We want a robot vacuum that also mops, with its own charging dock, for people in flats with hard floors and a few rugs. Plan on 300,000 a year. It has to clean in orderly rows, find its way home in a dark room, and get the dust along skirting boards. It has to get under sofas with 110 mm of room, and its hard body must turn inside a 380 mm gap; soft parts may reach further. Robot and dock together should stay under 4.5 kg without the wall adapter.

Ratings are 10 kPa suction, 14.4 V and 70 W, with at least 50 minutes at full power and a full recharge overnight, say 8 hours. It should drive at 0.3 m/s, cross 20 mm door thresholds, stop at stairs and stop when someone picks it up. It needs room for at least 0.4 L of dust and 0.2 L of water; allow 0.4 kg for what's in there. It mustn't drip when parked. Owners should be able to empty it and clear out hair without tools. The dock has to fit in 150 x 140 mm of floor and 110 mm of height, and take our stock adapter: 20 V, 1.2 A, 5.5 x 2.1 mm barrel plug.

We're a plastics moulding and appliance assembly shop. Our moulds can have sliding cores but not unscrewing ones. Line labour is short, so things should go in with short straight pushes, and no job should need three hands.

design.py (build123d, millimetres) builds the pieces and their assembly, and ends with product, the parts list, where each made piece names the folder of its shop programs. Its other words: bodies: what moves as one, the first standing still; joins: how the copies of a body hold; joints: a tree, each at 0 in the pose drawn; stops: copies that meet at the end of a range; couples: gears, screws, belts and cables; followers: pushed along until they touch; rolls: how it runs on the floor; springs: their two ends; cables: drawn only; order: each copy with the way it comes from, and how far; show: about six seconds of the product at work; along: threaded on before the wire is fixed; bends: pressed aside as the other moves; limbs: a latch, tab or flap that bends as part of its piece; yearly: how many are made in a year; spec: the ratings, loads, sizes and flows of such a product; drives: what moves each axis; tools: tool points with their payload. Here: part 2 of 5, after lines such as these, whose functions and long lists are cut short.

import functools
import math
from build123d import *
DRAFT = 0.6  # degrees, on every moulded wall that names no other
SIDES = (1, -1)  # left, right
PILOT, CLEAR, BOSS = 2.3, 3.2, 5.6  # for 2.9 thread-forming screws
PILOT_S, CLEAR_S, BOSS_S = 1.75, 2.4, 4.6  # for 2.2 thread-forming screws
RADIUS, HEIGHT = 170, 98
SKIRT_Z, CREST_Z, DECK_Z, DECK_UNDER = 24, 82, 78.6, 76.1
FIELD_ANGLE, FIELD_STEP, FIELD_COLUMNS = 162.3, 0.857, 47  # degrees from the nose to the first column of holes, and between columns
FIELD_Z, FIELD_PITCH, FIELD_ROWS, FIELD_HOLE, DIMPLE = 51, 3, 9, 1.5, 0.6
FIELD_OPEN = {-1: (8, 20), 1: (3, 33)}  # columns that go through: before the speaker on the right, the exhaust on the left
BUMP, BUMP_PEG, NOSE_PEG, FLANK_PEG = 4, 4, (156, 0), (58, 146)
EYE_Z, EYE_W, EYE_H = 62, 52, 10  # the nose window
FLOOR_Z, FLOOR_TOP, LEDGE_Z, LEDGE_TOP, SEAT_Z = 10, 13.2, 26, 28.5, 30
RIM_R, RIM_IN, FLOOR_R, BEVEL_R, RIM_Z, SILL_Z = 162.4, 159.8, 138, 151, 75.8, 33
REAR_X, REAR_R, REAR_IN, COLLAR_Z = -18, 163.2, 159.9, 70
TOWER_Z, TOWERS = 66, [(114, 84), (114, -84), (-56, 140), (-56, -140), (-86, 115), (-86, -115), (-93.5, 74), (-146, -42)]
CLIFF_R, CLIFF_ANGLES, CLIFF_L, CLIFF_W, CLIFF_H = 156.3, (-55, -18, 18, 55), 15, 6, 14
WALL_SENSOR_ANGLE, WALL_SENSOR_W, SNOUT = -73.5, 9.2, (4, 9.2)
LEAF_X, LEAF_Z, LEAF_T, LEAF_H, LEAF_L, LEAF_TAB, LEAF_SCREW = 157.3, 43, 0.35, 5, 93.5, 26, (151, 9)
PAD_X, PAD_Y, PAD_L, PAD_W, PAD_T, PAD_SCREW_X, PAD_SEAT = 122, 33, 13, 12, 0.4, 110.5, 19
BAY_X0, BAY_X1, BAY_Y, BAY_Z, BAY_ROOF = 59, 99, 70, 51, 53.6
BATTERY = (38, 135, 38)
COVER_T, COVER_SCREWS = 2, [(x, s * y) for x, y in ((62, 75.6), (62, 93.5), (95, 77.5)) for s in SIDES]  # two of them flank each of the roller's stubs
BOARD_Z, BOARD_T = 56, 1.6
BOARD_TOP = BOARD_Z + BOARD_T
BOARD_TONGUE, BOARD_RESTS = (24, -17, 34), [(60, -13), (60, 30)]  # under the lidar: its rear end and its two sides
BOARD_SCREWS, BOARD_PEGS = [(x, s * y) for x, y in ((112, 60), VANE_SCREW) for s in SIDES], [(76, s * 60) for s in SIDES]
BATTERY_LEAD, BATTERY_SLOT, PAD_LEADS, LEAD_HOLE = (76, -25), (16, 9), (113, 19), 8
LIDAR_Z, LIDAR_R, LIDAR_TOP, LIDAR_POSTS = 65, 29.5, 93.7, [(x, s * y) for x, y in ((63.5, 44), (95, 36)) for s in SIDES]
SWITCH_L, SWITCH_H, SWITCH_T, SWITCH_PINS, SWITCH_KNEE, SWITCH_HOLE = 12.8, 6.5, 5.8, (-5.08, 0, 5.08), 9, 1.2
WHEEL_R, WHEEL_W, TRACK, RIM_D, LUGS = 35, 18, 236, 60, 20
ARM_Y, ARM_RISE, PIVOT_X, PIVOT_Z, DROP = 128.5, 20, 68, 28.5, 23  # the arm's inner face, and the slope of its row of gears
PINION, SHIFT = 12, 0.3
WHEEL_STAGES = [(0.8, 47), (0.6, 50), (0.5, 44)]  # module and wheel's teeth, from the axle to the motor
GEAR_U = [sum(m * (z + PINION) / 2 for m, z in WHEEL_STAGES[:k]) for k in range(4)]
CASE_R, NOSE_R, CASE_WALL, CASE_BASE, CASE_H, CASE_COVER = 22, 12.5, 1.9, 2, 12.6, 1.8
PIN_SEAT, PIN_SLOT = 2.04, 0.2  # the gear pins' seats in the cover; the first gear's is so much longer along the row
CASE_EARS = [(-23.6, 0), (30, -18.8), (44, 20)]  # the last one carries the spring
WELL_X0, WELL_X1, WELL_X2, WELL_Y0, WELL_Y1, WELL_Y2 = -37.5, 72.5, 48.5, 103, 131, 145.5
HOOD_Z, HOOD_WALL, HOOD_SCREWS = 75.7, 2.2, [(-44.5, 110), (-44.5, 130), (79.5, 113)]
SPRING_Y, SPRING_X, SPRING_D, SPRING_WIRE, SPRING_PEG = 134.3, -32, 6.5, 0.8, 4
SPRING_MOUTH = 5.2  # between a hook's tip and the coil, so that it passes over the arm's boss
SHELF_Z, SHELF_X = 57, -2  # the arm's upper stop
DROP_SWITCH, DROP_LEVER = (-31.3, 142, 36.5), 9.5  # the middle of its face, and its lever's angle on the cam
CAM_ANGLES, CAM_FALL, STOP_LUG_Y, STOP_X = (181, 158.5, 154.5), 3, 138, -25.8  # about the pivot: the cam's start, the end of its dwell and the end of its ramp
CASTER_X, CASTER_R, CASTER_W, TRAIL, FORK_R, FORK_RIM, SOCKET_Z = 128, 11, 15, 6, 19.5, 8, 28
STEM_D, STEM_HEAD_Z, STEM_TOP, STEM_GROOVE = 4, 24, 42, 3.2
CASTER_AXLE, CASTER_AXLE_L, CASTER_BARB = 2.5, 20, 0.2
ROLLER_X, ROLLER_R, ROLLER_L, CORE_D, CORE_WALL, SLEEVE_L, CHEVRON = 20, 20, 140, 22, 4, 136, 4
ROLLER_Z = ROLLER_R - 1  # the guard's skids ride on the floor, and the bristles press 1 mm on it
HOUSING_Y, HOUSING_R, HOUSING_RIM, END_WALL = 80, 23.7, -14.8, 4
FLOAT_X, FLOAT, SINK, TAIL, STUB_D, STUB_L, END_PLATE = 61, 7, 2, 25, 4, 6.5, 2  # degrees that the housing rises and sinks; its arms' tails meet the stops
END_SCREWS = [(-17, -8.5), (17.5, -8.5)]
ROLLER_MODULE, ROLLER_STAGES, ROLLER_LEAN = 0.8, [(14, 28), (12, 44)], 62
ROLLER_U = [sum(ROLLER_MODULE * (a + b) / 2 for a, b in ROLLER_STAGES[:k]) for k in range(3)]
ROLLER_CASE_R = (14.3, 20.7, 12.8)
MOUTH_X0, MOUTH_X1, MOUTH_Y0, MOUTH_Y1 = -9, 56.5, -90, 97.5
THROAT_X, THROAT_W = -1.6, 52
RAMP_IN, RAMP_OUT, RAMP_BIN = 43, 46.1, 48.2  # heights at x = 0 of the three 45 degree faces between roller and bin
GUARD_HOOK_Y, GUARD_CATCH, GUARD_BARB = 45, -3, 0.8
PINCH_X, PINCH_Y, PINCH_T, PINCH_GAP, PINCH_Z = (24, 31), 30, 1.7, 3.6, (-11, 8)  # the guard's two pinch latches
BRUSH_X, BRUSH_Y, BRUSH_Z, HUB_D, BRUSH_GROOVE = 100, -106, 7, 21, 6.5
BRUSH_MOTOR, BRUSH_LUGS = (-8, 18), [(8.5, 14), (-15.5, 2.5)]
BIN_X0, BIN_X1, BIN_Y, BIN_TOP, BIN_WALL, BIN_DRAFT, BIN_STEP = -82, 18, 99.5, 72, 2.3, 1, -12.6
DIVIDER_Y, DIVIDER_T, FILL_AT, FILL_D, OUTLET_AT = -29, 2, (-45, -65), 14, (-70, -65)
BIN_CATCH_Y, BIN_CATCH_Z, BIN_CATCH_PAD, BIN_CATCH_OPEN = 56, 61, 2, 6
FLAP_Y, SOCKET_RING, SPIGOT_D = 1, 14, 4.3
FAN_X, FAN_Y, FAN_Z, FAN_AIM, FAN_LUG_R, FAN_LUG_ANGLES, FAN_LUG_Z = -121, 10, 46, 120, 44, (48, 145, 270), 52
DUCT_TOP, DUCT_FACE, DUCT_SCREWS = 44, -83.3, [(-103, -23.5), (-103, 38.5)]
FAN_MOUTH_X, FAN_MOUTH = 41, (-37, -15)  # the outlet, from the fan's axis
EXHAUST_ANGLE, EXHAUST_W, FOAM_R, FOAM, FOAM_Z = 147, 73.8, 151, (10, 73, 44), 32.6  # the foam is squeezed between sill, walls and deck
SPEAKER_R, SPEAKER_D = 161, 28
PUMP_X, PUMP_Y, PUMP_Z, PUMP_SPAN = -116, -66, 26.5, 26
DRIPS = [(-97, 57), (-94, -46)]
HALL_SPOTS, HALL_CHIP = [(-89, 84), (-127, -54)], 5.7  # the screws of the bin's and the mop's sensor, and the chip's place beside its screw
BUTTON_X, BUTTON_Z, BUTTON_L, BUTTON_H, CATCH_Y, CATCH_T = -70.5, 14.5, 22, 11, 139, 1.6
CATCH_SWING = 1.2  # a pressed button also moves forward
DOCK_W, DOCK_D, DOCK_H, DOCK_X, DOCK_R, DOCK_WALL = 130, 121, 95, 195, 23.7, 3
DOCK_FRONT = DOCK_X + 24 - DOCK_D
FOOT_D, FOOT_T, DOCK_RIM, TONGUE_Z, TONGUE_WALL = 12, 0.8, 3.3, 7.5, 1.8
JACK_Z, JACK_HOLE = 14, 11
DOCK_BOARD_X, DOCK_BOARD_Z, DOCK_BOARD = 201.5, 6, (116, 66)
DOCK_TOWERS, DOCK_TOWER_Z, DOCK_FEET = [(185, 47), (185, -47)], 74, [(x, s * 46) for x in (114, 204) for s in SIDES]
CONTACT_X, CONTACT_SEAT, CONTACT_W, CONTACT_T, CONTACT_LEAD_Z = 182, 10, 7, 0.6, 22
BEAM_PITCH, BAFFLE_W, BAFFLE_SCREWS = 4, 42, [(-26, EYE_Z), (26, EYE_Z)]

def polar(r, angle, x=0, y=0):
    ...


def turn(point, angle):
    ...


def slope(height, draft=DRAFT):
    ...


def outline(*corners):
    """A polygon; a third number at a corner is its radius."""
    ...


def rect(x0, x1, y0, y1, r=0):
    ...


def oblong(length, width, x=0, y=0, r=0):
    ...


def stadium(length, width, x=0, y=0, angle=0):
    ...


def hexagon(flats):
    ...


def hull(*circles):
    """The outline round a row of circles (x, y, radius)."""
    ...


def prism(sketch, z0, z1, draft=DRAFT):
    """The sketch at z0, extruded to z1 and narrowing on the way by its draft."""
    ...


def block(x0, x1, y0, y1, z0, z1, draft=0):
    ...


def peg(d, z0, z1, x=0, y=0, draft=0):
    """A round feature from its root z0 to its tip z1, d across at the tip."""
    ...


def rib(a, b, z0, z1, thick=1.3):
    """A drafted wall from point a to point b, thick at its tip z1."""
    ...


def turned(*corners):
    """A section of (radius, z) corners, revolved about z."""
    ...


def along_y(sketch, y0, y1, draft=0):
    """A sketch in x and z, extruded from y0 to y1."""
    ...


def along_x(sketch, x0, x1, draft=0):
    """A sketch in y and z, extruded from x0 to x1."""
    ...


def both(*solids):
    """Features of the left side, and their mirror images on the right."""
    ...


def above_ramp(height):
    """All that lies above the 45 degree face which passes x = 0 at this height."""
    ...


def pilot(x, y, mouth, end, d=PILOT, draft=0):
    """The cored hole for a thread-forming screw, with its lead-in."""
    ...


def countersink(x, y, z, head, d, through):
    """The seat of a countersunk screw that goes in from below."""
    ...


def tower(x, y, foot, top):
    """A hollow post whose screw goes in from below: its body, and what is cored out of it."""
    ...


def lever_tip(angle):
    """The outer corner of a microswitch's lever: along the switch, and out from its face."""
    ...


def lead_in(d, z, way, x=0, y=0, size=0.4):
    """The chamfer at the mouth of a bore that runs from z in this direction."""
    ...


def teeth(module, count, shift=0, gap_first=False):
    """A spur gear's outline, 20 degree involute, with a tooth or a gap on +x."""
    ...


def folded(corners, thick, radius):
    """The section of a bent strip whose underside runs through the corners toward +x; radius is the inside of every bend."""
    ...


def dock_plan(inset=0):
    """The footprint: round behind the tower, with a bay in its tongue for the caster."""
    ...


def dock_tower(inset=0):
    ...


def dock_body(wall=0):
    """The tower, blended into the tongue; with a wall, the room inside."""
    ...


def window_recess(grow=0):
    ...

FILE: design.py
def dock_apertures():
    """The beams' opening behind the window, and the socket's."""
    return [along_x(oblong(BAFFLE_W + 8, 16, 0, EYE_Z, 3), DOCK_X - DOCK_R - 2, DOCK_X - DOCK_R + 4, 1),
            Plane.XZ.offset(DOCK_W / 2).location * Pos(DOCK_X, JACK_Z) * turned((0, 1), (JACK_HOLE / 2 + 0.9, 1), (JACK_HOLE / 2, -1.2), (JACK_HOLE / 2 - 0.1, -4.5), (0, -4.5))]


def make_dock_shell():
    with BuildPart() as shell:
        add(dock_body())
        add(dock_body(DOCK_WALL), mode=Mode.SUBTRACT)
        add([window_recess(), *dock_apertures()], mode=Mode.SUBTRACT)
        # contact windows, screw bosses, and ribs that keep the board down
        add(both(prism(oblong(17, CONTACT_W + 1.5, PAD_X, PAD_Y, 1), TONGUE_Z + 1, DOCK_RIM + 1, 0)), mode=Mode.SUBTRACT)
        add([peg(BOSS, DOCK_H - 1, DOCK_TOWER_Z, x, y, DRAFT) for x, y in DOCK_TOWERS])
        add([pilot(x, y, DOCK_TOWER_Z, DOCK_H - DOCK_WALL, draft=DRAFT) for x, y in DOCK_TOWERS], mode=Mode.SUBTRACT)
        add(both(rib((DOCK_BOARD_X - 4, 40), (DOCK_BOARD_X + 8, 40), DOCK_H - 1, DOCK_BOARD_Z + DOCK_BOARD[1] + 0.1, 1.1)))
    return shell.part


def make_dock_window():
    with BuildPart() as window:
        add(window_recess(-0.15))
        add(dock_tower(), mode=Mode.INTERSECT)
    return window.part


def make_dock_base():
    towers = [tower(x, y, FOOT_T, DOCK_TOWER_Z) for x, y in DOCK_TOWERS]
    edge = DOCK_BOARD[0] / 2
    with BuildPart() as base:
        add(prism(dock_plan(0.1), DOCK_RIM, FOOT_T, 35))
        # screw towers, contact seats, card guides and ribs
        add([body for body, _ in towers])
        add(both(peg(BOSS_S, FOOT_T + 1, CONTACT_SEAT, CONTACT_X, PAD_Y, DRAFT)))
        add(both(*[rib((CONTACT_X - 1, PAD_Y + s * (CONTACT_W / 2 + 0.9)), (CONTACT_X + 3, PAD_Y + s * (CONTACT_W / 2 + 0.9)), FOOT_T + 1, CONTACT_SEAT + 1.5) for s in SIDES]))
        add(both(block(DOCK_BOARD_X - 2.2, DOCK_BOARD_X + BOARD_T + 2.2, 18, 21, FOOT_T + 1, DOCK_BOARD_Z + 7, DRAFT)))
        add(both(block(DOCK_BOARD_X - 0.05, DOCK_BOARD_X + BOARD_T + 0.05, 17, 22, DOCK_BOARD_Z + 8, DOCK_BOARD_Z)), mode=Mode.SUBTRACT)
        add(both(rib((DOCK_BOARD_X + BOARD_T + 1.3, 44), (DOCK_BOARD_X + 9, 44), FOOT_T + 1, 60, 1.1), rib((DOCK_BOARD_X + 0.5, edge + 1.1), (DOCK_BOARD_X + 1.2, edge + 1.1), FOOT_T + 1, DOCK_BOARD_Z + 3, 1.6)))
        add(both(*[rib((DOCK_FRONT + 20, y), (DOCK_X - 36, y), FOOT_T + 1, TONGUE_Z - TONGUE_WALL) for y in (43, 54)]))
        add([rib((x, -26), (x, 26), FOOT_T + 1, top, 1.4) for x, top in ((DOCK_X - 16, 40), (DOCK_X + 16, 60))])
        add([hole for _, holes in towers for hole in holes] + both(pilot(CONTACT_X, PAD_Y, CONTACT_SEAT, DOCK_RIM, PILOT_S)), mode=Mode.SUBTRACT)
    return base.part


def make_dock_foot():
    with BuildPart() as foot:
        Cylinder(FOOT_D / 2, FOOT_T, align=(Align.CENTER, Align.CENTER, Align.MIN))
    return foot.part


# The chassis and what is screwed to it

def arm_point(u, v):
    """From the wheel arm's row of gears to the robot's x and z."""
    x, z = turn((u, v), ARM_RISE)
    return x, z + WHEEL_R


def about_pivot(r, angle):
    """A place on the wheel arm, from its distance and bearing at the pivot."""
    x, z = polar(r, angle, PIVOT_X, PIVOT_Z)
    return turn((x, z - WHEEL_R), -ARM_RISE)


def wells(grow, z0, z1, draft=DRAFT):
    """The openings for the wheels and, beside them, for their arms."""
    return both(*[block(WELL_X0 - grow, x + grow, WELL_Y0 - grow, y + grow, z0, z1, draft) for x, y in ((WELL_X1, WELL_Y1), (WELL_X2, WELL_Y2))])


def cover_plan(grow=0):
    wing, side = COVER_SCREWS[2][1] + 4 + grow, HOUSING_Y + END_PLATE + 3 + grow
    half = [(MOUTH_X1 - grow, wing), (FLOAT_X + 7 + grow, wing, 2), (FLOAT_X + 7 + grow, side), (BAY_X1 + 4.5 + grow, side, 4)]
    return outline(*half, *[(c[0], -c[1], *c[2:]) for c in half[::-1]])


def at_rim(angle, r=CLIFF_R):
    """A place near the chassis's rim, x pointing outward."""
    return Pos(*polar(r, angle, -BUMP)) * Rot(0, 0, angle)


def fan_lugs():
    return [polar(FAN_LUG_R, angle, FAN_X, FAN_Y) for angle in FAN_LUG_ANGLES]


def cored_boss(x, y, foot, top):
    """A tall square screw post, cored from below up to its pilot hole."""
    post, core = BOSS + 2 * slope(top - foot - 1), 3 + 2 * slope(top - foot - 9)
    return prism(oblong(post, post, x, y), foot + 1, top), [prism(oblong(core, core, x, y), foot - 1, top - 10), pilot(x, y, top, top - 11)]


def roller_ramp():
    """The block whose sloping top is the front of the bin's bay, and the room under it."""
    body = block(MOUTH_X0 - 2.4, 15, MOUTH_Y0 - 2.4, MOUTH_Y1 + 1.5, FLOOR_Z + 1, 70, DRAFT) - above_ramp(RAMP_OUT)
    return body, block(MOUTH_X0 + 0.2, 30, MOUTH_Y0 + 0.2, MOUTH_Y1 - 0.2, LEDGE_Z, 75, DRAFT) - above_ramp(RAMP_IN)


def exhaust_walls():
    """A chamber from the fan's outlet to the holes in the shell, up to the deck; the foam stands across it on a sill."""
    foot, at_fan = FLOOR_Z + 1, lambda u, v: tuple(Vector(turn((u, v), FAN_AIM)) + (FAN_X, FAN_Y))[:2]
    across = lambda u, s: turn((u, s * EXHAUST_W / 2), EXHAUST_ANGLE)
    cheeks = FAN_MOUTH[1] + 1.3, FAN_MOUTH[0] - 1.3
    with BuildPart() as walls:
        add([rib(*[at_fan(FAN_MOUTH_X - 1.5, v) for v in cheeks], foot, FAN_Z + 1), rib(*[across(FOAM_R + 4, s) for s in SIDES], foot, SILL_Z, 1.6)])
        for s, v in zip(SIDES, cheeks):
            start, knee = at_fan(FAN_MOUTH_X - 1, v), across(FOAM_R - 6, s)
            add([rib(at_fan(FAN_MOUTH_X - 5, v), start, foot, RIM_Z, 1.2), rib(start, knee, foot, RIM_Z), rib(knee, across(RADIUS, s), foot, RIM_Z, 1.1)])
        add(turned((0, 0), (REAR_R + 3, 0), (REAR_R + 3, LEDGE_TOP), (REAR_R + 1, 72), (REAR_R, 80), (0, 80)), mode=Mode.INTERSECT)
    return [walls.part]


SPEAKER_ANGLE = -(FIELD_ANGLE - FIELD_STEP * sum(FIELD_OPEN[-1]) / 2)
ARM_POCKET_Z, ARM_BAR = 23.5, (15.5, 22)  # the roller's arms
PUMP_LUGS = [(PUMP_X + s * PUMP_SPAN / 2, PUMP_Y) for s in SIDES]
HALL_Z = 18
REAR_RIBS = [(106, 156, 66), (122, 140, 60), (140, 118, SILL_Z), (153, 138, SILL_Z), (174, 143, SILL_Z), (-173, 143, SILL_Z), (-106, 156, 66), (-122, 140, 60), (-131, 146, 60)]


def make_chassis():
    centre, foot = Pos(-BUMP), FLOOR_Z + 1
    ramp, under_ramp = roller_ramp()
    towers = [tower(x, y, FLOOR_Z, TOWER_Z) for x, y in TOWERS]
    towers += [cored_boss(x, y, FLOOR_Z, FAN_LUG_Z) for x, y in fan_lugs()]
    towers += [cored_boss(x, y, SOCKET_Z if x > CASTER_X else FLOOR_Z, BOARD_Z) for x, y in BOARD_SCREWS]
    low = [(x, s * y, SEAT_Z) for x, y in HOOD_SCREWS for s in SIDES] + [(BRUSH_X + x, BRUSH_Y + y, SEAT_Z) for x, y in BRUSH_LUGS] + [(x, y, PUMP_Z) for x, y in PUMP_LUGS]
    small = [(PAD_SCREW_X, s * PAD_Y, PAD_SEAT) for s in SIDES] + [(LEAF_SCREW[0], s * LEAF_SCREW[1], LEAF_Z) for s in SIDES] + [(x, y, HALL_Z) for x, y in HALL_SPOTS]
    arm_y = HOUSING_Y + END_PLATE / 2
    with BuildPart() as chassis:
        # the dish; its rim is set back behind the bumper, and follows the shell at the rear
        add(centre * turned((0, FLOOR_Z), (FLOOR_R, FLOOR_Z, 6), (BEVEL_R, LEDGE_Z), (RIM_R, LEDGE_Z), (RIM_R - 0.5, RIM_Z), (RIM_IN + 0.5, RIM_Z), (RIM_IN, LEDGE_TOP),
                            (BEVEL_R - 1.3, LEDGE_TOP), (FLOOR_R - 1.3, FLOOR_TOP, 3), (0, FLOOR_TOP)))
        add([block(-RADIUS - 5, REAR_X, -RADIUS, RADIUS, 80, LEDGE_TOP, DRAFT), turned((REAR_R + 3.1, SKIRT_Z), (RADIUS, SKIRT_Z), (RADIUS, SEAT_Z), (REAR_R + 3, SEAT_Z))], mode=Mode.SUBTRACT)
        add(turned((REAR_IN, LEDGE_TOP - 1), (REAR_R, LEDGE_TOP - 1), (REAR_R - 0.5, RIM_Z - 0.3), (REAR_IN + 0.5, RIM_Z - 0.3)) & block(-RADIUS - 5, REAR_X + 2, -RADIUS, RADIUS, LEDGE_Z, 80, DRAFT))
        add([Rot(0, 0, angle) * block(145, RADIUS, -half, half, 80, SILL_Z, DRAFT) for angle, half in ((EXHAUST_ANGLE, EXHAUST_W / 2), (SPEAKER_ANGLE, 16.9))], mode=Mode.SUBTRACT)
        add([peg(10.5, 80, FAN_LUG_Z, *fan_lugs()[1], DRAFT), block(130, RADIUS, -69, 69, 80, BOARD_Z - 1, DRAFT), block(140, RADIUS, -LEAF_TAB / 2 - 7, LEAF_TAB / 2 + 7, 80, LEAF_Z, DRAFT),
             at_rim(WALL_SENSOR_ANGLE) * block(0, 10, -5.4, 5.4, 80, LEDGE_TOP, DRAFT), at_rim(WALL_SENSOR_ANGLE) * block(SNOUT[0] - 0.1, 12, -4.7, 4.7, LEDGE_TOP + 1, LEDGE_Z - 1)], mode=Mode.SUBTRACT)
        # wheel wells, roller mouth, battery bay, caster socket, side brush well and sensor pockets
        add(wells(2.6, foot, SEAT_Z) + both(block(PIVOT_X - 3.5, PIVOT_X + 3.5, WELL_Y0 - 3.8, WELL_Y1 + 3.8, foot, SEAT_Z, DRAFT)))
        add([block(MOUTH_X0 - 2.4, MOUTH_X1 + 2, MOUTH_Y0 - 2.4, MOUTH_Y1 + 1.5, foot, LEDGE_Z, DRAFT), ramp])
        add([prism(rect(BAY_X0 - 2.5, BAY_X1 + 3.2, -BAY_Y - 3.2, BAY_Y + 3.2, 4.5), foot, BAY_ROOF), prism(cover_plan(2), foot, FLOOR_Z + COVER_T + 2.5, 0)])
        add(both(block(MOUTH_X1, FLOAT_X + TAIL + 3, arm_y - 3.6, arm_y + 3.6, foot, LEDGE_Z, DRAFT), block(MOUTH_X1, FLOAT_X + 4.2, arm_y, arm_y + STUB_L + 3.4, foot, ARM_POCKET_Z + 0.4, DRAFT)))
        add([peg(2 * FORK_R + 6.6, foot, SOCKET_Z + 2.5, CASTER_X, 0, DRAFT), peg(8, SOCKET_Z + 1, STEM_TOP, CASTER_X, 0, DRAFT), peg(HUB_D + 8, foot, SEAT_Z, BRUSH_X, BRUSH_Y, DRAFT)])
        add([at_rim(angle) * block(-CLIFF_W / 2 - 1.7, CLIFF_W / 2 + 2, -CLIFF_L / 2 - 1.7, CLIFF_L / 2 + 1.7, LEDGE_Z + 0.5, LEDGE_TOP + 8, DRAFT) for angle in CLIFF_ANGLES])
        # towers and bosses
        add([body for body, _ in towers])
        add([peg(BOSS, foot, top, x, y, DRAFT) for x, y, top in low] + [peg(BOSS_S, foot, top, x, y, DRAFT) for x, y, top in small])
        add([peg(BOSS, BAY_ROOF - 1, LIDAR_Z, x, y, DRAFT) for x, y in LIDAR_POSTS] + [peg(d, BAY_ROOF - 1, top, x, y, 2) for x, y in BOARD_PEGS for d, top in ((4.6, BOARD_Z), (CLEAR - 0.3, BOARD_TOP + 1))])
        add([peg(4, BAY_ROOF - 1, BOARD_Z, x, y, 2) for x, y in BOARD_RESTS])
        add([peg(BOSS, foot + 2, 21, x, y, DRAFT) for x, y in COVER_SCREWS] + [peg(BOSS, foot, 20, x, y, DRAFT) for x, y in DRIPS])
        # the back of the bin's bay, the exhaust's chamber, the speaker's holder and the floor's ribs
        back, flank = BIN_X0 - 1.5, BIN_Y + 1.5
        add([rib((back, y0), (back, y1), foot, COLLAR_Z - 0.2, 2.1) for y0, y1 in ((-flank, OUTLET_AT[1] - 6), (OUTLET_AT[1] + 6, -27), (35, flank))] + exhaust_walls())
        add(block(back - 3, back + 3, BIN_CATCH_Y - 7, BIN_CATCH_Y + 7, 80, BIN_CATCH_Z - 8, DRAFT), mode=Mode.SUBTRACT)  # for the catch of the bin's lid
        add(both(rib((back, flank), (WELL_X0 - 4.5, flank), foot, COLLAR_Z - 0.2, 2.1)))
        add(peg(SOCKET_RING - 2.2, FLOOR_TOP, FLOOR_TOP + 1.8, *OUTLET_AT, 30) - peg(10.6, FLOOR_TOP, FLOOR_TOP + 2, *OUTLET_AT))
        add(Rot(0, 0, SPEAKER_ANGLE) * block(SPEAKER_R - 0.2, SPEAKER_R + 2.4, -17, 17, LEDGE_Z + 1, FIELD_Z + 12, DRAFT))
        add(Rot(0, 0, SPEAKER_ANGLE) * along_x(stadium(50, SPEAKER_D - 4, 0, FIELD_Z + 13, 90), SPEAKER_R - 1, SPEAKER_R + 4), mode=Mode.SUBTRACT)
        add([rib(polar(r, angle), polar(REAR_IN + 1.3, angle), foot, top, 1.6) for angle, r, top in REAR_RIBS])
        add([rib(polar(r, angle, -BUMP), polar(RIM_IN + 1.3, angle, -BUMP), foot, 44, 1.6) for angle, r in ((-29, 142), (29, 142), (36, 124), (-8.5, 152), (8.5, 152))])
        add([rib((BAY_X1 + 2, y), (x, y), foot, 44, 1.6) for x, y in ((136, -46), (136, 46))])
        add([rib(a, b, foot, 44, 1.6) for a, b in (((88, 84), (88, 119)), ((88, 104), (116.5, 104)))] + both(rib((-63, flank), (-63, 134), foot, 60, 1.6), rib((-84, 118), (-52, 118), foot, 60, 1.6)))
        add(centre * turned((0, 0), (RIM_R + 5, 0), (RIM_R + 5, LEDGE_Z + 0.5), (BEVEL_R - 0.3, LEDGE_Z + 0.5), (FLOOR_R - 0.3, FLOOR_Z + 0.5, 6), (0, FLOOR_Z + 0.5)) - centre * turned((0, FLOOR_Z), (FLOOR_R, FLOOR_Z, 6), (BEVEL_R, LEDGE_Z), (RIM_R + 6, LEDGE_Z), (RIM_R + 6, 40), (0, 40)), mode=Mode.SUBTRACT)
        # what is cored from below
        add(wells(0, FLOOR_Z - 1, LEDGE_Z) + wells(0, LEDGE_Z, SEAT_Z + 1, 0), mode=Mode.SUBTRACT)
        add([block(MOUTH_X0, MOUTH_X1, MOUTH_Y0, MOUTH_Y1, FLOOR_Z - 1, LEDGE_Z, DRAFT), under_ramp], mode=Mode.SUBTRACT)
        add([prism(rect(BAY_X0 - 0.3, BAY_X1 + 0.3, -BAY_Y - 0.3, BAY_Y + 0.3, 2), FLOOR_Z - 1, BAY_Z), prism(cover_plan(0.2), FLOOR_Z - 1, FLOOR_Z + COVER_T, 0)], mode=Mode.SUBTRACT)
        stub = stadium(30, STUB_D + 0.2, FLOAT_X, ROLLER_Z + STUB_D / 2 + 0.05 - 15, 90)
        add(both(block(MOUTH_X1 - 1, FLOAT_X + TAIL + 1, arm_y - 1.5, arm_y + 1.5, FLOOR_Z - 1, ARM_POCKET_Z, DRAFT), along_y(stub, arm_y, arm_y + STUB_L + 1.4)), mode=Mode.SUBTRACT)
        add(both(block(WELL_X0 - 1, STOP_X, STOP_LUG_Y - 0.4, ARM_Y + CASE_H - 0.4, LEDGE_Z, PIVOT_Z), block(WELL_X0 - 1, STOP_X, STOP_LUG_Y - 0.4, ARM_Y + CASE_H - 0.4, LEDGE_Z, 20, DRAFT),
                 block(WELL_X0 - 1, DROP_SWITCH[0] - 1, ARM_Y + CASE_H - 1, WELL_Y2 + 1, LEDGE_Z, SEAT_Z, DRAFT)))  # each arm's lower stop, and the step under its drop switch
        add([peg(2 * FORK_R + 2, FLOOR_Z - 1, SOCKET_Z, CASTER_X, 0, DRAFT), peg(HUB_D + 3.4, FLOOR_Z - 1, SEAT_Z - 2.5, BRUSH_X, BRUSH_Y, DRAFT)], mode=Mode.SUBTRACT)
        add([hole for _, holes in towers for hole in holes], mode=Mode.SUBTRACT)
        add([peg(BUMP_PEG, LEDGE_Z + 1, SKIRT_Z, *NOSE_PEG), *both(peg(BUMP_PEG, LEDGE_Z + 1, SKIRT_Z, *FLANK_PEG))])
        # ribs that locate the battery
        middle, (wide, long, _) = (BAY_X0 + BAY_X1) / 2, BATTERY
        add(both(*[block(*sorted((middle + s * (wide / 2 - 0.05), middle + s * (wide / 2 + 2))), y - 1, y + 1, BAY_Z + 1, 22, DRAFT) for s in SIDES for y in (15, 50)], block(middle - 1, middle + 1, long / 2 - 0.05, BAY_Y + 1, BAY_Z + 1, 22, DRAFT)))
        # holes and slots
        add([peg(STEM_D + 0.2, SOCKET_Z - 1, STEM_TOP + 1, CASTER_X), peg(10.2, LEDGE_Z, SEAT_Z + 1, BRUSH_X, BRUSH_Y), oblong_throat(14, RAMP_IN), *[peg(1.6, FLOOR_Z - 1, 21, x, y) for x, y in DRIPS]], mode=Mode.SUBTRACT)
        add([peg(2.8, 21, 15, x, y) for x, y in DRIPS], mode=Mode.SUBTRACT)  # sockets that grip the 3 mm tubes
        add(prism(stadium(*BATTERY_SLOT, *BATTERY_LEAD), BAY_Z - 1, BAY_ROOF + 1, 0), mode=Mode.SUBTRACT)  # for the battery's socket
        add([at_rim(angle) * s for angle in CLIFF_ANGLES for s in (block(-CLIFF_W / 2, CLIFF_W / 2, -CLIFF_L / 2, CLIFF_L / 2, LEDGE_TOP, LEDGE_TOP + 9), block(-2, 2, -6.5, 6.5, LEDGE_Z - 1, SEAT_Z))], mode=Mode.SUBTRACT)
        add(both(prism(oblong(PAD_L + 0.6, PAD_W + 0.6, PAD_X, PAD_Y), FLOOR_Z - 1, FLOOR_TOP + 3, 0), block(BUTTON_X - 4.8, BUTTON_X + 5 + CATCH_SWING, CATCH_Y - 3.9, CATCH_Y + 0.05, 20, SEAT_Z),
                 along_y(stadium(10, 3.1, PIVOT_X, PIVOT_Z + 3.45, 90), WELL_Y0 - 2.2, WELL_Y1 + 2.2)), mode=Mode.SUBTRACT)
        add([pilot(x, y, top, top - 9) for x, y, top in low] + [pilot(x, y, top, max(top - 7, FLOOR_Z + 1.5), PILOT_S) for x, y, top in small], mode=Mode.SUBTRACT)
        add([pilot(x, y, LIDAR_Z, BAY_ROOF + 1.5) for x, y in LIDAR_POSTS], mode=Mode.SUBTRACT)
        add([pilot(x, y, FLOOR_Z + COVER_T, 22, PILOT_S) for x, y in COVER_SCREWS] + [countersink(x, y, FLOOR_Z, 4.2, CLEAR_S, FLOOR_TOP - FLOOR_Z) for x, y in DUCT_SCREWS], mode=Mode.SUBTRACT)
    return chassis.part


def oblong_throat(length, height):
    """The dirt's way through one of the 45 degree walls, cored along z."""
    x = THROAT_X - (height - RAMP_IN) / 2
    return prism(oblong(length * math.sqrt(0.5), THROAT_W, x, 0, 2), height + x - 9, height + x + 12, 0)


def make_battery_cover():
    arm_y = HOUSING_Y + END_PLATE / 2
    rest = ROLLER_Z + turn((TAIL, ARM_BAR[0] - ROLLER_Z), -FLOAT)[1]
    with BuildPart() as cover:
        add(prism(cover_plan(), FLOOR_Z + COVER_T, FLOOR_Z, 0))
        # fingers under the roller's stubs, and the stops of its arms
        add(both(block(FLOAT_X - 1.9, FLOAT_X + 1.9, arm_y + 2, arm_y + STUB_L + 1, FLOOR_Z + 1, ROLLER_Z - STUB_D / 2 - 0.05, DRAFT), block(FLOAT_X + TAIL - 3, FLOAT_X + TAIL + 0.5, arm_y - 1.1, arm_y + 1.1, FLOOR_Z + 1, rest)))
        add([block(x - 0.7, x + 0.7, -BAY_Y + 3, BAY_Y - 3, FLOOR_Z + 1, BAY_Z - BATTERY[2] - 0.3) for x in (66, 79, 92)])
        add([countersink(x, y, FLOOR_Z, 4.2, CLEAR_S, COVER_T) for x, y in COVER_SCREWS], mode=Mode.SUBTRACT)
    return cover.part


LEAF_PATH = [(LEAF_SCREW[0] - 4.5, LEAF_Z), (LEAF_X + LEAF_T, LEAF_Z), (LEAF_X + LEAF_T, LEAF_Z + 3 + LEAF_H)]
LEAF_RADIUS, PAD_RADIUS, CONTACT_RADIUS = 1.5, 0.8, 1.2
LEAF_KNEE, LEAF_BEND, LEAF_FREE = 14.5, 3, 2.3  # each arm is bent forward, and by so many degrees more than it sits: together they press the bumper out with 0.9 N
CONTACT_FREE = 3.5  # degrees by which the contact is bent further than it sits: 0.8 N on its pad


def make_bumper_spring():
    """A leaf across the nose, screwed down by a tab at its middle."""
    with BuildPart() as leaf:
        add(along_y(folded(LEAF_PATH, LEAF_T, LEAF_RADIUS), -LEAF_TAB / 2, LEAF_TAB / 2))
        y, x = polar(LEAF_L / 2 - LEAF_KNEE, LEAF_BEND, LEAF_KNEE)
        arms = folded([(-y, x), (-LEAF_KNEE, 0), (LEAF_KNEE, 0), (y, x)], LEAF_T, LEAF_RADIUS)
        add(Pos(LEAF_X) * Rot(0, 0, -90) * prism(arms, LEAF_Z + 3, LEAF_Z + 3 + LEAF_H, 0))
        add([peg(CLEAR_S, LEAF_Z - 1, LEAF_Z + 1, LEAF_SCREW[0], s * LEAF_SCREW[1]) for s in SIDES], mode=Mode.SUBTRACT)
    return leaf.part


PAD_FACE = FLOOR_Z - PAD_T
PAD_PATH = [(PAD_SCREW_X - 3.5, PAD_SEAT), (PAD_X - PAD_L / 2, PAD_SEAT), (PAD_X - PAD_L / 2, PAD_FACE), (PAD_X + PAD_L / 2, PAD_FACE), (PAD_X + PAD_L / 2, FLOOR_TOP + 2)]
CONTACT_PATH = [(PAD_X - 7, 5.4), (PAD_X - 3, PAD_FACE - CONTACT_T), (PAD_X + 3, PAD_FACE - CONTACT_T), (PAD_X + 7, 3.6), (CONTACT_X - 6, 3.6), (CONTACT_X - 6, CONTACT_SEAT), (CONTACT_X + 4, CONTACT_SEAT)]


def make_charging_pad():
    with BuildPart() as pad:
        add(along_y(folded(PAD_PATH, PAD_T, PAD_RADIUS), -PAD_W / 2, PAD_W / 2))
        add(peg(CLEAR_S, PAD_SEAT - 1, PAD_SEAT + 1, PAD_SCREW_X), mode=Mode.SUBTRACT)
    return pad.part

def make_dock_contact():
    with BuildPart() as contact:
        add(along_y(folded(CONTACT_PATH, CONTACT_T, CONTACT_RADIUS), -CONTACT_W / 2, CONTACT_W / 2))
        add(peg(CLEAR_S, CONTACT_SEAT - 1, CONTACT_SEAT + 1, CONTACT_X), mode=Mode.SUBTRACT)
    return contact.part


def make_baffle():
    """Two vanes close beside the middle emitter narrow its beam to 3 degrees each way, and keep the left and the right beam, 35 degrees wide, to their own sides. It stands on the board, x across it."""
    with BuildPart() as baffle:
        add(prism(oblong(60, 18, r=3), 0, 1.6, 0))
        add(block(-1.5 * BEAM_PITCH, 1.5 * BEAM_PITCH, -3, 3, -1, 2), mode=Mode.SUBTRACT)
        add([rib((s * x / 2, -7), (s * x / 2, 7), 0, 24, 1.1) for x in (BEAM_PITCH, BAFFLE_W) for s in SIDES])
        add([rib((-BAFFLE_W / 2, s * 7), (BAFFLE_W / 2, s * 7), 1, 23, 1.1) for s in SIDES])
        add([peg(BOSS_S, 1, 7, y, 0, DRAFT) for y, _ in BAFFLE_SCREWS])
        add([pilot(y, 0, 0, 8, PILOT_S) for y, _ in BAFFLE_SCREWS], mode=Mode.SUBTRACT)
    return baffle.part


# The caster

def caster_keyhole():
    """The axle snaps in from below, between two fingers in each cheek, and pulls out with the wheel to be cleaned."""
    with BuildSketch() as keyhole:
        with Locations((-TRAIL, CASTER_R)):
            Circle(CASTER_AXLE / 2 + 0.03)
        half = CASTER_AXLE / 2 - CASTER_BARB
        add(outline(*[(-TRAIL + s * x, z) for s in SIDES for x, z in ((half + 1, FORK_RIM - 0.5), (half, CASTER_R - 1.3), (half, CASTER_R))[::s]]))
    return along_y(keyhole.sketch, -CASTER_AXLE_L / 2 - 0.2, CASTER_AXLE_L / 2 + 0.2)


def caster_ramp():
    """What the fork loses in front, so that it rides up a 20 mm threshold until its wheel takes over."""
    toe = CASTER_R - TRAIL
    return along_y(outline((toe - 40, FORK_RIM - 38), (toe + 40, FORK_RIM + 38), (toe + 40, FORK_RIM - 38)), -45, 45)


def make_caster_fork():
    rim, roof = FORK_RIM, STEM_HEAD_Z
    with BuildPart() as fork:
        add(turned((0, roof), (FORK_R - 2, roof), (FORK_R - 1.7, rim), (FORK_R, rim), (FORK_R - 0.3, roof + 1), (FORK_R - 1.3, roof + 2), (4.2, roof + 2), (4.2, SOCKET_Z), (0, SOCKET_Z)))
        add(both(block(-15.6, 15.6, CASTER_W / 2 + 0.2, CASTER_W / 2 + 2.5, roof + 1, rim, DRAFT)))  # cheeks
        add(both(block(-TRAIL - 2.4, -TRAIL + 2.4, CASTER_W / 2 + 1, CASTER_AXLE_L / 2 + 1.6, roof + 1, CASTER_R - 0.5, DRAFT)))  # the axle's end stops
        add(both(*[block(-TRAIL + s * 3.3 - 0.7, -TRAIL + s * 3.3 + 0.7, CASTER_W / 2 - 1, CASTER_W / 2 + 4, rim - 1, CASTER_R + 6, DRAFT) for s in SIDES]), mode=Mode.SUBTRACT)
        add([peg(STEM_D - 0.06, roof - 1, SOCKET_Z + 1), caster_keyhole(), caster_ramp()], mode=Mode.SUBTRACT)
    return fork.part


def make_caster_wheel():
    half = CASTER_W / 2
    with BuildPart() as wheel:
        with BuildSketch(Plane.XZ):
            with BuildLine():
                ThreePointArc((CASTER_R - 1.6, -half), (CASTER_R, 0), (CASTER_R - 1.6, half))
                Polyline((CASTER_R - 1.6, half), (7.9, half), (7.7, 1), (3.3, 1), (3.1, half), (1.42, half), (1.33, 0), (1.42, -half), (3.1, -half), (3.3, -1), (7.7, -1), (7.9, -half), (CASTER_R - 1.6, -half))
            make_face()
        revolve(axis=Axis.Z)
    return wheel.part


STEM_PROFILE = [(0, STEM_HEAD_Z - 1.4), (3.4, STEM_HEAD_Z - 1.4), (3.4, STEM_HEAD_Z), (STEM_D / 2, STEM_HEAD_Z), (STEM_D / 2, STEM_TOP + 2.3), (1.7, STEM_TOP + 2.6), (0, STEM_TOP + 2.6)]


def make_caster_stem():
    with BuildPart() as stem:
        add(turned(*STEM_PROFILE))
        add(peg(5, STEM_TOP + 0.1, STEM_TOP + 0.75) - peg(STEM_GROOVE, STEM_TOP, STEM_TOP + 1), mode=Mode.SUBTRACT)
    return stem.part


# The drive wheels. Arm, cover and gears are drawn about the axle, the row of gears along x, z pointing outward on the right side.

PIVOT_UV = turn((PIVOT_X, PIVOT_Z - WHEEL_R), -ARM_RISE)
WHEEL_OUT = ARM_Y - TRACK / 2 - WHEEL_W / 2  # between arm and tyre
WHEEL_IN = WHEEL_OUT + WHEEL_W
MOTOR_D, MOTOR_L, MOTOR_SCREW = 32, 19.5, 8.5  # size 500 can motor
TIER_A, TIER_B, BUSH_FLANGE = (2.5, 7.5), (8, 12), 1  # the two tiers of gears, and the inner bush's flange
CAM_R = math.dist((PIVOT_X, PIVOT_Z), (DROP_SWITCH[0] + lever_tip(DROP_LEVER)[1], DROP_SWITCH[2] + lever_tip(DROP_LEVER)[0]))
AXLE_D, AXLE_SEAT, AXLE_FLATS, AXLE_TIP, AXLE_HEX, AXLE_HEAD = 5.96, 5, 4.3, 3.96, 9, -WHEEL_IN + 3.5


def case_outline(inset=0):
    return hull((0, 0, CASE_R - inset), (GEAR_U[3], 0, NOSE_R - inset))


def case_plate():
    with BuildSketch() as plate:
        add(case_outline())
        for u, v in CASE_EARS:
            add(hull((u, v, 3), (u * 0.85 + 3, v * 0.5, 4)))
    return plate.sketch


@functools.cache
def make_right_wheel_arm():
    motor, tube = GEAR_U[3], MOTOR_D / 2 + 2
    with BuildPart() as arm:
        with BuildSketch() as base:
            add([case_plate(), hull((motor, 0, tube), (*PIVOT_UV, 3.6))])
        extrude(amount=CASE_BASE)
        add(prism(case_outline(0.4), 1, CASE_H, 1) - prism(case_outline(CASE_WALL), CASE_H + 1, CASE_BASE, 1))
        add([peg(BOSS_S, 1, CASE_H, u, v, DRAFT) for u, v in CASE_EARS])
        # motor tube, pivot sleeve with its two webs, and the axle's boss
        add(peg(2 * tube - 0.6, 0, -MOTOR_L, motor, 0, DRAFT))
        add([peg(6.4, 0, WELL_Y0 + 0.4 - ARM_Y, *PIVOT_UV, DRAFT), peg(14, 0, BUSH_FLANGE - 4, draft=DRAFT), peg(4.4, 0, -1, GEAR_U[1])])
        add([rib(polar(tube - 0.6, angle, motor), PIVOT_UV, 0, -MOTOR_L + 1) for angle in (-115, -44)])
        add(peg(MOTOR_D + 0.2, -MOTOR_L - 1, 0, motor, 0, DRAFT), mode=Mode.SUBTRACT)
        add([peg(9.96, -5, 3), peg(6.5, -1, 3, motor), peg(2.98, -5, 3, *PIVOT_UV), peg(3.05, WELL_Y0 - ARM_Y, -4, *PIVOT_UV, DRAFT), *[peg(1.98, 0, 3, u) for u in GEAR_U[1:3]], *[peg(2.2, -1, 3, motor, s * MOTOR_SCREW) for s in SIDES]], mode=Mode.SUBTRACT)
        add([lead_in(9.96, BUSH_FLANGE - 4, 1), lead_in(3.5, WELL_Y0 + 0.4 - ARM_Y, 1, *PIVOT_UV), *[lead_in(1.98, CASE_BASE, -1, u, size=0.3) for u in GEAR_U[1:3]]], mode=Mode.SUBTRACT)
        add([pilot(u, v, CASE_H, CASE_H - 8, PILOT_S) for u, v in CASE_EARS], mode=Mode.SUBTRACT)
    return arm.part


def make_left_wheel_arm():
    with BuildPart() as arm:
        add(mirror(make_right_wheel_arm(), Plane.XY, mode=Mode.PRIVATE))
    return arm.part


def make_right_arm_cover():
    top, (start, end, tip) = CASE_H + CASE_COVER, CAM_ANGLES
    with BuildPart() as cover:
        with BuildSketch(Plane.XY.offset(CASE_H)):
            with BuildLine():  # the cam holds the drop switch down until the wheel has dropped 21 of its 27 mm
                dwell = ThreePointArc(*[about_pivot(CAM_R, angle) for angle in (start, (start + end) / 2, end)])
                Polyline(dwell @ 1, about_pivot(CAM_R - CAM_FALL, tip), about_pivot(CAM_R - 8, tip), (0, CASE_R - 2), CASE_EARS[0], dwell @ 0)
            make_face()
            add(case_plate())
        extrude(amount=CASE_COVER)
        # the lug that lands on the chassis when the wheel hangs, far from the pivot; and two lips that pilot the cover in the case
        lug = outline(*[about_pivot(CAM_R - inset, angle) for inset, angle in ((1.4, 180 - DROP), (CAM_FALL + 0.2, tip + 0.2), (7.5, tip + 0.2), (7.5, 180 - DROP))])
        add(prism(lug, CASE_H + 0.5, STOP_LUG_Y - ARM_Y))
        for u, r, way in ((0, CASE_R - CASE_WALL - 0.15, -1), (GEAR_U[3], NOSE_R - CASE_WALL - 0.15, 1)):
            lip = turned((r, CASE_H + 0.5), (r - 0.05, CASE_H - 1.7), (r - 0.6, CASE_H - 2.5), (r - 1.4, CASE_H - 2.5), (r - 1.5, CASE_H + 0.5))
            add(Pos(u) * (lip & block(*sorted((4 * way, 30 * way)), -30, 30, CASE_H - 3, CASE_H + 1)))
        # blind seats: the bush and the gears' pins lie captive between arm and cover
        add([peg(11.2, top + 1, top - 4), *[peg(4.4, top + 1, TIER_B[1] + 0.35, u) for u in GEAR_U[1:3]]])
        add([peg(7.96, 0, top), peg(PIN_SEAT, 0, top, GEAR_U[1]), prism(stadium(PIN_SEAT + PIN_SLOT, PIN_SEAT, GEAR_U[2]), 0, top, 0), *[peg(CLEAR_S, 0, top + 1, u, v) for u, v in CASE_EARS]], mode=Mode.SUBTRACT)
        add([lead_in(7.96, top - 4, 1), *[lead_in(PIN_SEAT, TIER_B[1] + 0.35, 1, u) for u in GEAR_U[1:3]]], mode=Mode.SUBTRACT)
    return cover.part


def make_left_arm_cover():
    with BuildPart() as cover:
        add(mirror(make_right_arm_cover(), Plane.XY, mode=Mode.PRIVATE))
    return cover.part


def gear_wheel(module, count, z0, z1, hub):
    """A wheel with a rim, a thin web and a hub."""
    rim = module * (count / 2 - 1.25 - SHIFT) - 1.5
    with BuildPart() as wheel:
        extrude(Pos(0, 0, z0) * teeth(module, count, -SHIFT, True), z1 - z0, dir=(0, 0, 1))
        for face, way in ((z0, 1), (z1, -1)):
            web = face + way * (z1 - z0 - 1.8) / 2
            add(turned((hub / 2, face), (rim, face), (rim - 0.1, web), (hub / 2 + 0.1, web)), mode=Mode.SUBTRACT)
    return wheel.part


def pinion(module, count, z0, z1):
    return extrude(Pos(0, 0, z0) * teeth(module, count, SHIFT), z1 - z0, dir=(0, 0, 1), mode=Mode.PRIVATE)


def make_axle_gear():
    with BuildPart() as gear:
        add([gear_wheel(*WHEEL_STAGES[0], *TIER_A, 9), peg(9, CASE_BASE + 0.1, CASE_H + CASE_COVER - 4.1)])
        add([prism(hexagon(AXLE_FLATS - 0.04), 0, CASE_H, 0), lead_in(AXLE_SEAT - 0.04, CASE_BASE + 0.1, 1, size=0.3)], mode=Mode.SUBTRACT)
    return gear.part


def make_second_gear():
    with BuildPart() as gear:
        add([gear_wheel(*WHEEL_STAGES[1], *TIER_B, 12.4), pinion(WHEEL_STAGES[0][0], PINION, CASE_BASE + 0.2, TIER_B[0] + 1)])
        add([peg(2.15, 0, CASE_H), peg(9, TIER_B[1] + 1, TIER_B[0] + 2) - peg(5, 0, CASE_H + 1)], mode=Mode.SUBTRACT)
    return gear.part


def make_first_gear():
    with BuildPart() as gear:
        add([gear_wheel(*WHEEL_STAGES[2], TIER_A[0] + 0.5, TIER_A[1] - 0.5, 9.4), pinion(WHEEL_STAGES[1][0], PINION, TIER_A[1] - 1, TIER_B[1] + 0.2), peg(4.6, CASE_BASE + 0.2, TIER_A[1])])
        add(peg(2.15, 0, CASE_H), mode=Mode.SUBTRACT)
    return gear.part


def make_wheel_pinion():
    with BuildPart() as gear:
        add(pinion(WHEEL_STAGES[2][0], PINION, *TIER_A))
        add([peg(1.96, 0, CASE_H), lead_in(1.96, TIER_A[0], 1, size=0.3)], mode=Mode.SUBTRACT)
    return gear.part


CASE_TOP = CASE_H + CASE_COVER
AXLE_END = CASE_TOP - 0.5  # its tip stays clear of the cover: the gear's hub takes the thrust, on the bushes
AXLE_PROFILE = [(0, AXLE_HEAD - 2.6), (AXLE_HEX / math.sqrt(3) + 0.1, AXLE_HEAD - 2.6), (AXLE_HEX / math.sqrt(3) + 0.1, AXLE_HEAD), (AXLE_D / 2, AXLE_HEAD), (AXLE_D / 2, CASE_BASE - 0.8), (AXLE_SEAT / 2, CASE_BASE + 0.1),
                (AXLE_SEAT / 2, CASE_TOP - 5), (AXLE_TIP / 2, CASE_TOP - 4.1), (AXLE_TIP / 2, AXLE_END - 0.4), (AXLE_TIP / 2 - 0.4, AXLE_END), (0, AXLE_END)]


def make_axle():
    with BuildPart() as axle:
        add(turned(*AXLE_PROFILE))
        add(prism(hexagon(AXLE_HEX), -WHEEL_IN, AXLE_END + 1, 0), mode=Mode.INTERSECT)
        add(peg(AXLE_D, CASE_BASE, CASE_TOP) - prism(hexagon(AXLE_FLATS), 0, CASE_TOP + 1, 0), mode=Mode.SUBTRACT)  # the gear's seat is a hexagon
    return axle.part


def make_wheel():
    inner, outer, r = -WHEEL_IN, -WHEEL_OUT, RIM_D / 2
    with BuildPart() as wheel:
        add(turned((AXLE_D / 2 - 0.02, inner), (r, inner), (r - 0.2, outer), (r - 2.3, outer), (r - 2.5, inner + 2.2), (7.4, inner + 2.2), (7.3, AXLE_HEAD + 2.2), (5.2, AXLE_HEAD + 2.2), (5, -4.2), (AXLE_D / 2 + 0.5, -4.2), (AXLE_D / 2 + 0.4, AXLE_HEAD + 5), (AXLE_D / 2 - 0.02, AXLE_HEAD + 5)))
        add([rib(polar(4.6, 60 * k + 30), polar(r - 1.5, 60 * k + 30), inner + 1, -7) for k in range(6)])
        add(prism(hexagon(AXLE_HEX + 0.08), inner - 1, AXLE_HEAD, 0), mode=Mode.SUBTRACT)
    return wheel.part


def make_tyre():
    middle, r = -(WHEEL_IN + WHEEL_OUT) / 2, RIM_D / 2
    with BuildPart() as tyre:
        add(turned((r, -WHEEL_IN), (WHEEL_R - 0.9, -WHEEL_IN), (WHEEL_R - 0.2, 0.7 - WHEEL_IN), (WHEEL_R, middle), (WHEEL_R - 0.2, -WHEEL_OUT - 0.7), (WHEEL_R - 0.9, -WHEEL_OUT), (r - 0.2, -WHEEL_OUT)))
        groove = outline((WHEEL_R - 2.4, -1.6), (WHEEL_R + 1, -3), (WHEEL_R + 1, 3), (WHEEL_R - 2.4, 1.6))
        for row, face in enumerate((-WHEEL_IN - 1, -WHEEL_OUT + 1)):  # two staggered rows of lugs
            with PolarLocations(0, LUGS, 180 / LUGS * row):
                add(prism(groove, face, middle, 1), mode=Mode.SUBTRACT)
    return tyre.part


SPRING_ARM = arm_point(*CASE_EARS[2])
SPRING_TOE = SPRING_ARM[1] - 3


def hood_openings():
    """The corner that the rim takes, the slots for the motor's lead and the drop switch's terminals, and the window over the spring peg's toe."""
    _, y, z = DROP_SWITCH
    return [block(WELL_X2, WELL_X1 + 9, WELL_Y1 - 0.9, WELL_Y2 + 9, HOOD_Z + 1, SEAT_Z - 1, DRAFT), block(WELL_X1 - 1, WELL_X1 + 9, WELL_Y0 + 0.8, WELL_Y0 + 5.8, SEAT_Z - 1, 46, DRAFT),
            block(WELL_X0 - 9, WELL_X0 + 1, y - 1.2, y + 1.2, SEAT_Z - 1, z + SWITCH_L / 2, DRAFT),
            block(SPRING_X - 4.2, SPRING_X - 1.7, SPRING_Y - 1.6, SPRING_Y + 1.6, HOOD_Z + 1, SPRING_TOE, DRAFT)]


@functools.cache
def make_left_wheel_hood():
    roof, (switch_x, switch_y, switch_z) = HOOD_Z - HOOD_WALL, DROP_SWITCH
    with BuildPart() as hood:
        add(prism(rect(WELL_X0 - HOOD_WALL, WELL_X1 + HOOD_WALL, WELL_Y0 - HOOD_WALL, WELL_Y2 + HOOD_WALL, 3), SEAT_Z, HOOD_Z))
        add(prism(rect(WELL_X0, WELL_X1, WELL_Y0, WELL_Y2, 1), SEAT_Z - 1, roof), mode=Mode.SUBTRACT)
        add(block(SHELF_X - 2.6, SHELF_X + 0.2, switch_y - 4.3, WELL_Y2 + 1, roof + 1, SHELF_Z, DRAFT))  # the arm's upper stop
        # three ribs round the drop switch, which slides in from below: beside it, over it and before it
        beside = switch_y - SWITCH_T / 2 - 0.8
        add([rib((WELL_X0 - 0.5, beside), (switch_x - 3, beside), roof + 1, SEAT_Z + 1, 1.2), rib((WELL_X0 - 0.5, switch_y), (switch_x - 2, switch_y), roof + 1, switch_z + SWITCH_L / 2 + 0.1),
             rib((switch_x + 0.85, switch_y + 2.7), (switch_x + 0.85, WELL_Y2 + 0.3), roof + 1, SEAT_Z + 1, 1.2)])
        # the spring's peg, with a toe that keeps the hook on
        add([peg(SPRING_PEG, HOOD_Z, SPRING_TOE - 2, SPRING_X, SPRING_Y, DRAFT), block(SPRING_X - 3.8, SPRING_X, SPRING_Y - 1.2, SPRING_Y + 1.2, SPRING_TOE, SPRING_TOE - 2)])
        add(hood_openings(), mode=Mode.SUBTRACT)
        add(prism(outline((PIVOT_X - 2, WELL_Y1), (WELL_X1 - 0.1, WELL_Y1), (WELL_X1 - 0.1, WELL_Y1 - 3), (WELL_X1 + HOOD_WALL, WELL_Y1 - 3), (WELL_X1 + HOOD_WALL, WELL_Y1 + 3, 1.5), (PIVOT_X - 2, WELL_Y1 + 3)), SEAT_Z, SEAT_Z + 20))  # a return of the front wall keeps the pivot pin down
        add([prism(hull((x, y, 3.4), (x - math.copysign(4.1, x), y, 1.7)) & rect(-60 if x < 0 else WELL_X1 + 1, WELL_X0 - 1 if x < 0 else 90, 0, 200), SEAT_Z, SEAT_Z + 2.2, 0) for x, y in HOOD_SCREWS])
        add([peg(CLEAR, SEAT_Z - 1, SEAT_Z + 3, x, y) for x, y in HOOD_SCREWS], mode=Mode.SUBTRACT)
        add(block(switch_x - SWITCH_H - 0.25, switch_x - 3, switch_y - SWITCH_T / 2 - 0.2, switch_y + SWITCH_T / 2 + 0.25, SEAT_Z - 1, switch_z + SWITCH_L / 2 + 0.1, DRAFT), mode=Mode.SUBTRACT)
        add(prism(rect(SPRING_X + 4, WELL_X2 - 5, SPRING_Y - 4.5, SPRING_Y + 3, 1), roof - 1, HOOD_Z + 1, 0), mode=Mode.SUBTRACT)  # the spring's window
    return hood.part


def make_right_wheel_hood():
    with BuildPart() as hood:
        add(mirror(make_left_wheel_hood(), Plane.XZ, mode=Mode.PRIVATE))
    return hood.part


SPRING_ENDS = SPRING_X - SPRING_PEG / 2 - SPRING_WIRE - 0.06, SPRING_ARM[0] + BOSS_S / 2 + SPRING_WIRE + 0.06  # over its hooks, which bear on the far sides of peg and boss


def make_wheel_spring():
    """A coil between two hooks."""
    length, r, reach = SPRING_ENDS[1] - SPRING_ENDS[0], (SPRING_D - SPRING_WIRE) / 2, SPRING_D / 2 + SPRING_MOUTH
    with BuildPart() as spring:
        with BuildSketch(Plane.XY.offset(reach)):
            Circle(SPRING_D / 2)
            Circle(SPRING_D / 2 - SPRING_WIRE, mode=Mode.SUBTRACT)
        extrude(amount=length - 2 * reach)
        for end in (Plane.XZ, Plane((0, 0, length), x_dir=(0, -1, 0), z_dir=(1, 0, 0))):
            with BuildLine(end) as hook:
                bow = CenterArc((0, SPRING_D / 2), r, 0, -180)
                Line(bow @ 1, (-r, reach))
            with BuildSketch(hook.line ^ 0):
                Circle(SPRING_WIRE / 2 - 0.02)
            sweep(path=hook.line)
    return spring.part


# The roller. Housing and guard are drawn about the roller's axis; end plate, gear case and gears lie flat, y up, z toward the robot's right.

HOUSING_FLAT = 10  # how far the housing's top reaches behind the roller's axis
THROAT_AT = -(HOUSING_R + HOUSING_FLAT) / 2
FLOAT_ARM, BRACKET_Y = FLOAT_X - ROLLER_X, PINCH_Y + 2 * PINCH_T + PINCH_GAP + 0.25
BLOCK_D, BLOCK_L, SQUARE, ROLLER_BOSS = 12, 10, 5, 23


def housing_section(inset=0, rim=HOUSING_RIM):
    r, flat = HOUSING_R - inset, HOUSING_FLAT - inset * 0.41
    return outline((-r - 0.1, rim), (-r + 0.3, flat), (-flat, r - 0.3), (r - 0.3, r - 0.3, 20 - inset), (r + 0.1, rim))


def end_notch(width, y0, y1):
    return along_y(hull((0, 0, width / 2), (0, -20, width / 2 + 0.3)), y0, y1)


def end_pilots(side):
    return [Plane((x, side * HOUSING_Y, z), z_dir=(0, side, 0)).location * pilot(0, 0, 0, -END_WALL - 1.6, PILOT_S) for x, z in END_SCREWS]


def housing_room():
    """The roller's chamber; the end walls are thicker at the screws."""
    inside = HOUSING_Y - END_WALL + 0.2
    pads = both(*[block(*sorted((x - math.copysign(2.6, x), 2 * x)), inside - 1.6, HOUSING_Y, 30, z - 2.6, 0.5) for x, z in END_SCREWS])
    return (along_y(housing_section(2.4, HOUSING_RIM - 1), -HOUSING_Y, HOUSING_Y) & block(-40, 40, -inside, inside, HOUSING_RIM - 1, 30, 0.5)) - pads


def housing_notches():
    """For the gear case's boss on the left, and the bearing block on the right."""
    inside = HOUSING_Y - END_WALL - 2
    return [end_notch(ROLLER_BOSS + 0.3, inside, HOUSING_Y + 1), end_notch(BLOCK_D + 0.1, -HOUSING_Y - 1, -inside)]


def make_roller_housing():
    with BuildPart() as housing:
        add(along_y(housing_section(), -HOUSING_Y - 1, HOUSING_Y + 1))
        add(block(-40, 40, -HOUSING_Y - 0.05, HOUSING_Y + 0.05, HOUSING_RIM, 30, 0.5), mode=Mode.INTERSECT)
        add([housing_room(), *housing_notches()], mode=Mode.SUBTRACT)
        add(prism(oblong(8.8, THROAT_W, THROAT_AT + 0.2, 0, 2), 5, 30, 0), mode=Mode.SUBTRACT)
        # ledges for the guard's hooks behind, and brackets for its latches in front
        add(both(block(-HOUSING_R - 1, -HOUSING_R + 1, GUARD_HOOK_Y - 5, GUARD_HOOK_Y + 5, HOUSING_RIM, GUARD_CATCH - 0.05, DRAFT)))
        add(both(block(HOUSING_R - 1, PINCH_X[1] - 0.5, BRACKET_Y, BRACKET_Y + 4, GUARD_CATCH - 3, GUARD_CATCH - 0.05), block(HOUSING_R - 1, HOUSING_R + 0.3, BRACKET_Y, BRACKET_Y + 4, GUARD_CATCH - 3, HOUSING_RIM, DRAFT)))
        add(end_pilots(1) + end_pilots(-1), mode=Mode.SUBTRACT)
    return housing.part


def arm_outline():
    """The housing's end, and the arm that reaches forward to its stub."""
    low, high = (z - ROLLER_Z for z in ARM_BAR)
    stop = ARM_POCKET_Z - ROLLER_Z - slope(TAIL, SINK)
    with BuildSketch() as plate:
        add(housing_section())
        add(outline((20, low - 4), (FLOAT_ARM - 8, low), (FLOAT_ARM + TAIL, low), (FLOAT_ARM + TAIL, stop), (FLOAT_ARM + TAIL - 3, stop), (FLOAT_ARM + TAIL - 5, high), (FLOAT_ARM - 8, high), (20, high + 6)))
    return plate.sketch


def make_roller_end_plate():
    with BuildPart() as plate:
        add(prism(arm_outline(), 0, END_PLATE, 0))
        add(peg(STUB_D - 0.1, 1, END_PLATE + STUB_L, FLOAT_ARM, 0, DRAFT))
        add([prism(hull((0, 0, BLOCK_D / 2 + 0.2), (0, -20, BLOCK_D / 2 + 0.5)), -1, 3, 0), *[peg(CLEAR_S, -1, 3, x, y) for x, y in END_SCREWS]], mode=Mode.SUBTRACT)
    return plate.part


ROLLER_SHAFTS = [polar(u, ROLLER_LEAN) for u in ROLLER_U]
ROLLER_EAR_SPOTS = [(-15.6, 3), polar(22.3, -5, *ROLLER_SHAFTS[1]), polar(22.4, 122, *ROLLER_SHAFTS[1])]
ROLLER_MOTOR_SCREWS = [polar(8, ROLLER_LEAN + s * 90, *ROLLER_SHAFTS[2]) for s in SIDES]


def roller_case_outline(inset=0):
    return hull(*[(x, y, r - inset) for (x, y), r in zip(ROLLER_SHAFTS, ROLLER_CASE_R)])


def roller_case_plate():
    with BuildSketch() as plate:
        add(roller_case_outline())
        with Locations(*ROLLER_EAR_SPOTS):
            Circle(2.7)
    return plate.sketch


def make_roller_gear_case():
    with BuildPart() as case:
        with BuildSketch():
            add([arm_outline(), roller_case_plate()])
        extrude(amount=-END_PLATE)
        add(prism(roller_case_outline(0.4), -1, -CASE_H, 1) - prism(roller_case_outline(CASE_WALL), -CASE_H - 1, -END_PLATE, 1))
        add([peg(BOSS_S, -1, -CASE_H, x, y, DRAFT) for x, y in ROLLER_EAR_SPOTS] + [peg(STUB_D - 0.1, -1, -END_PLATE - STUB_L, FLOAT_ARM, 0, DRAFT), peg(ROLLER_BOSS - 0.2, 0, 5, draft=DRAFT)])
        add([turned((0, -3), (8, -3), (8, -0.5), (9.55, -0.5), (9.55, 4.5), (9.9, 5.1), (0, 5.1)), peg(2.98, -3, 1, *ROLLER_SHAFTS[1]), peg(10.1, -3, 1, *ROLLER_SHAFTS[2])], mode=Mode.SUBTRACT)
        add([peg(2.7, -3, 1, x, y) for x, y in ROLLER_MOTOR_SCREWS] + [peg(CLEAR_S, -3, 1, x, y) for x, y in END_SCREWS], mode=Mode.SUBTRACT)
        add([pilot(x, y, -CASE_H, 8 - CASE_H, PILOT_S) for x, y in ROLLER_EAR_SPOTS], mode=Mode.SUBTRACT)
    return case.part


def make_roller_gear_cover():
    with BuildPart() as cover:
        add(prism(roller_case_plate(), -CASE_H, -CASE_H - CASE_COVER, 0))
        add(peg(6, -CASE_H - CASE_COVER - 1, -TIER_B[1] - 0.2, *ROLLER_SHAFTS[1]))
        add([peg(3.04, 0, -CASE_H - CASE_COVER, *ROLLER_SHAFTS[1]), *[peg(CLEAR_S, 0, -16, x, y) for x, y in ROLLER_EAR_SPOTS]], mode=Mode.SUBTRACT)
    return cover.part


def make_roller_gear():
    """Its hub runs in the ball bearing and takes the roller's square end."""
    with BuildPart() as gear:
        add([gear_wheel(ROLLER_MODULE, ROLLER_STAGES[0][1], -TIER_A[1], -TIER_A[0], 11.6), peg(11.4, -TIER_A[0], -0.5, draft=2), peg(10.03, -1, 4.5)])
        add([prism(oblong(SQUARE + 0.15, SQUARE + 0.15), 5, 0.6, 0), peg(6.4, -TIER_A[1] - 1, -1.2, draft=1)], mode=Mode.SUBTRACT)
    return gear.part
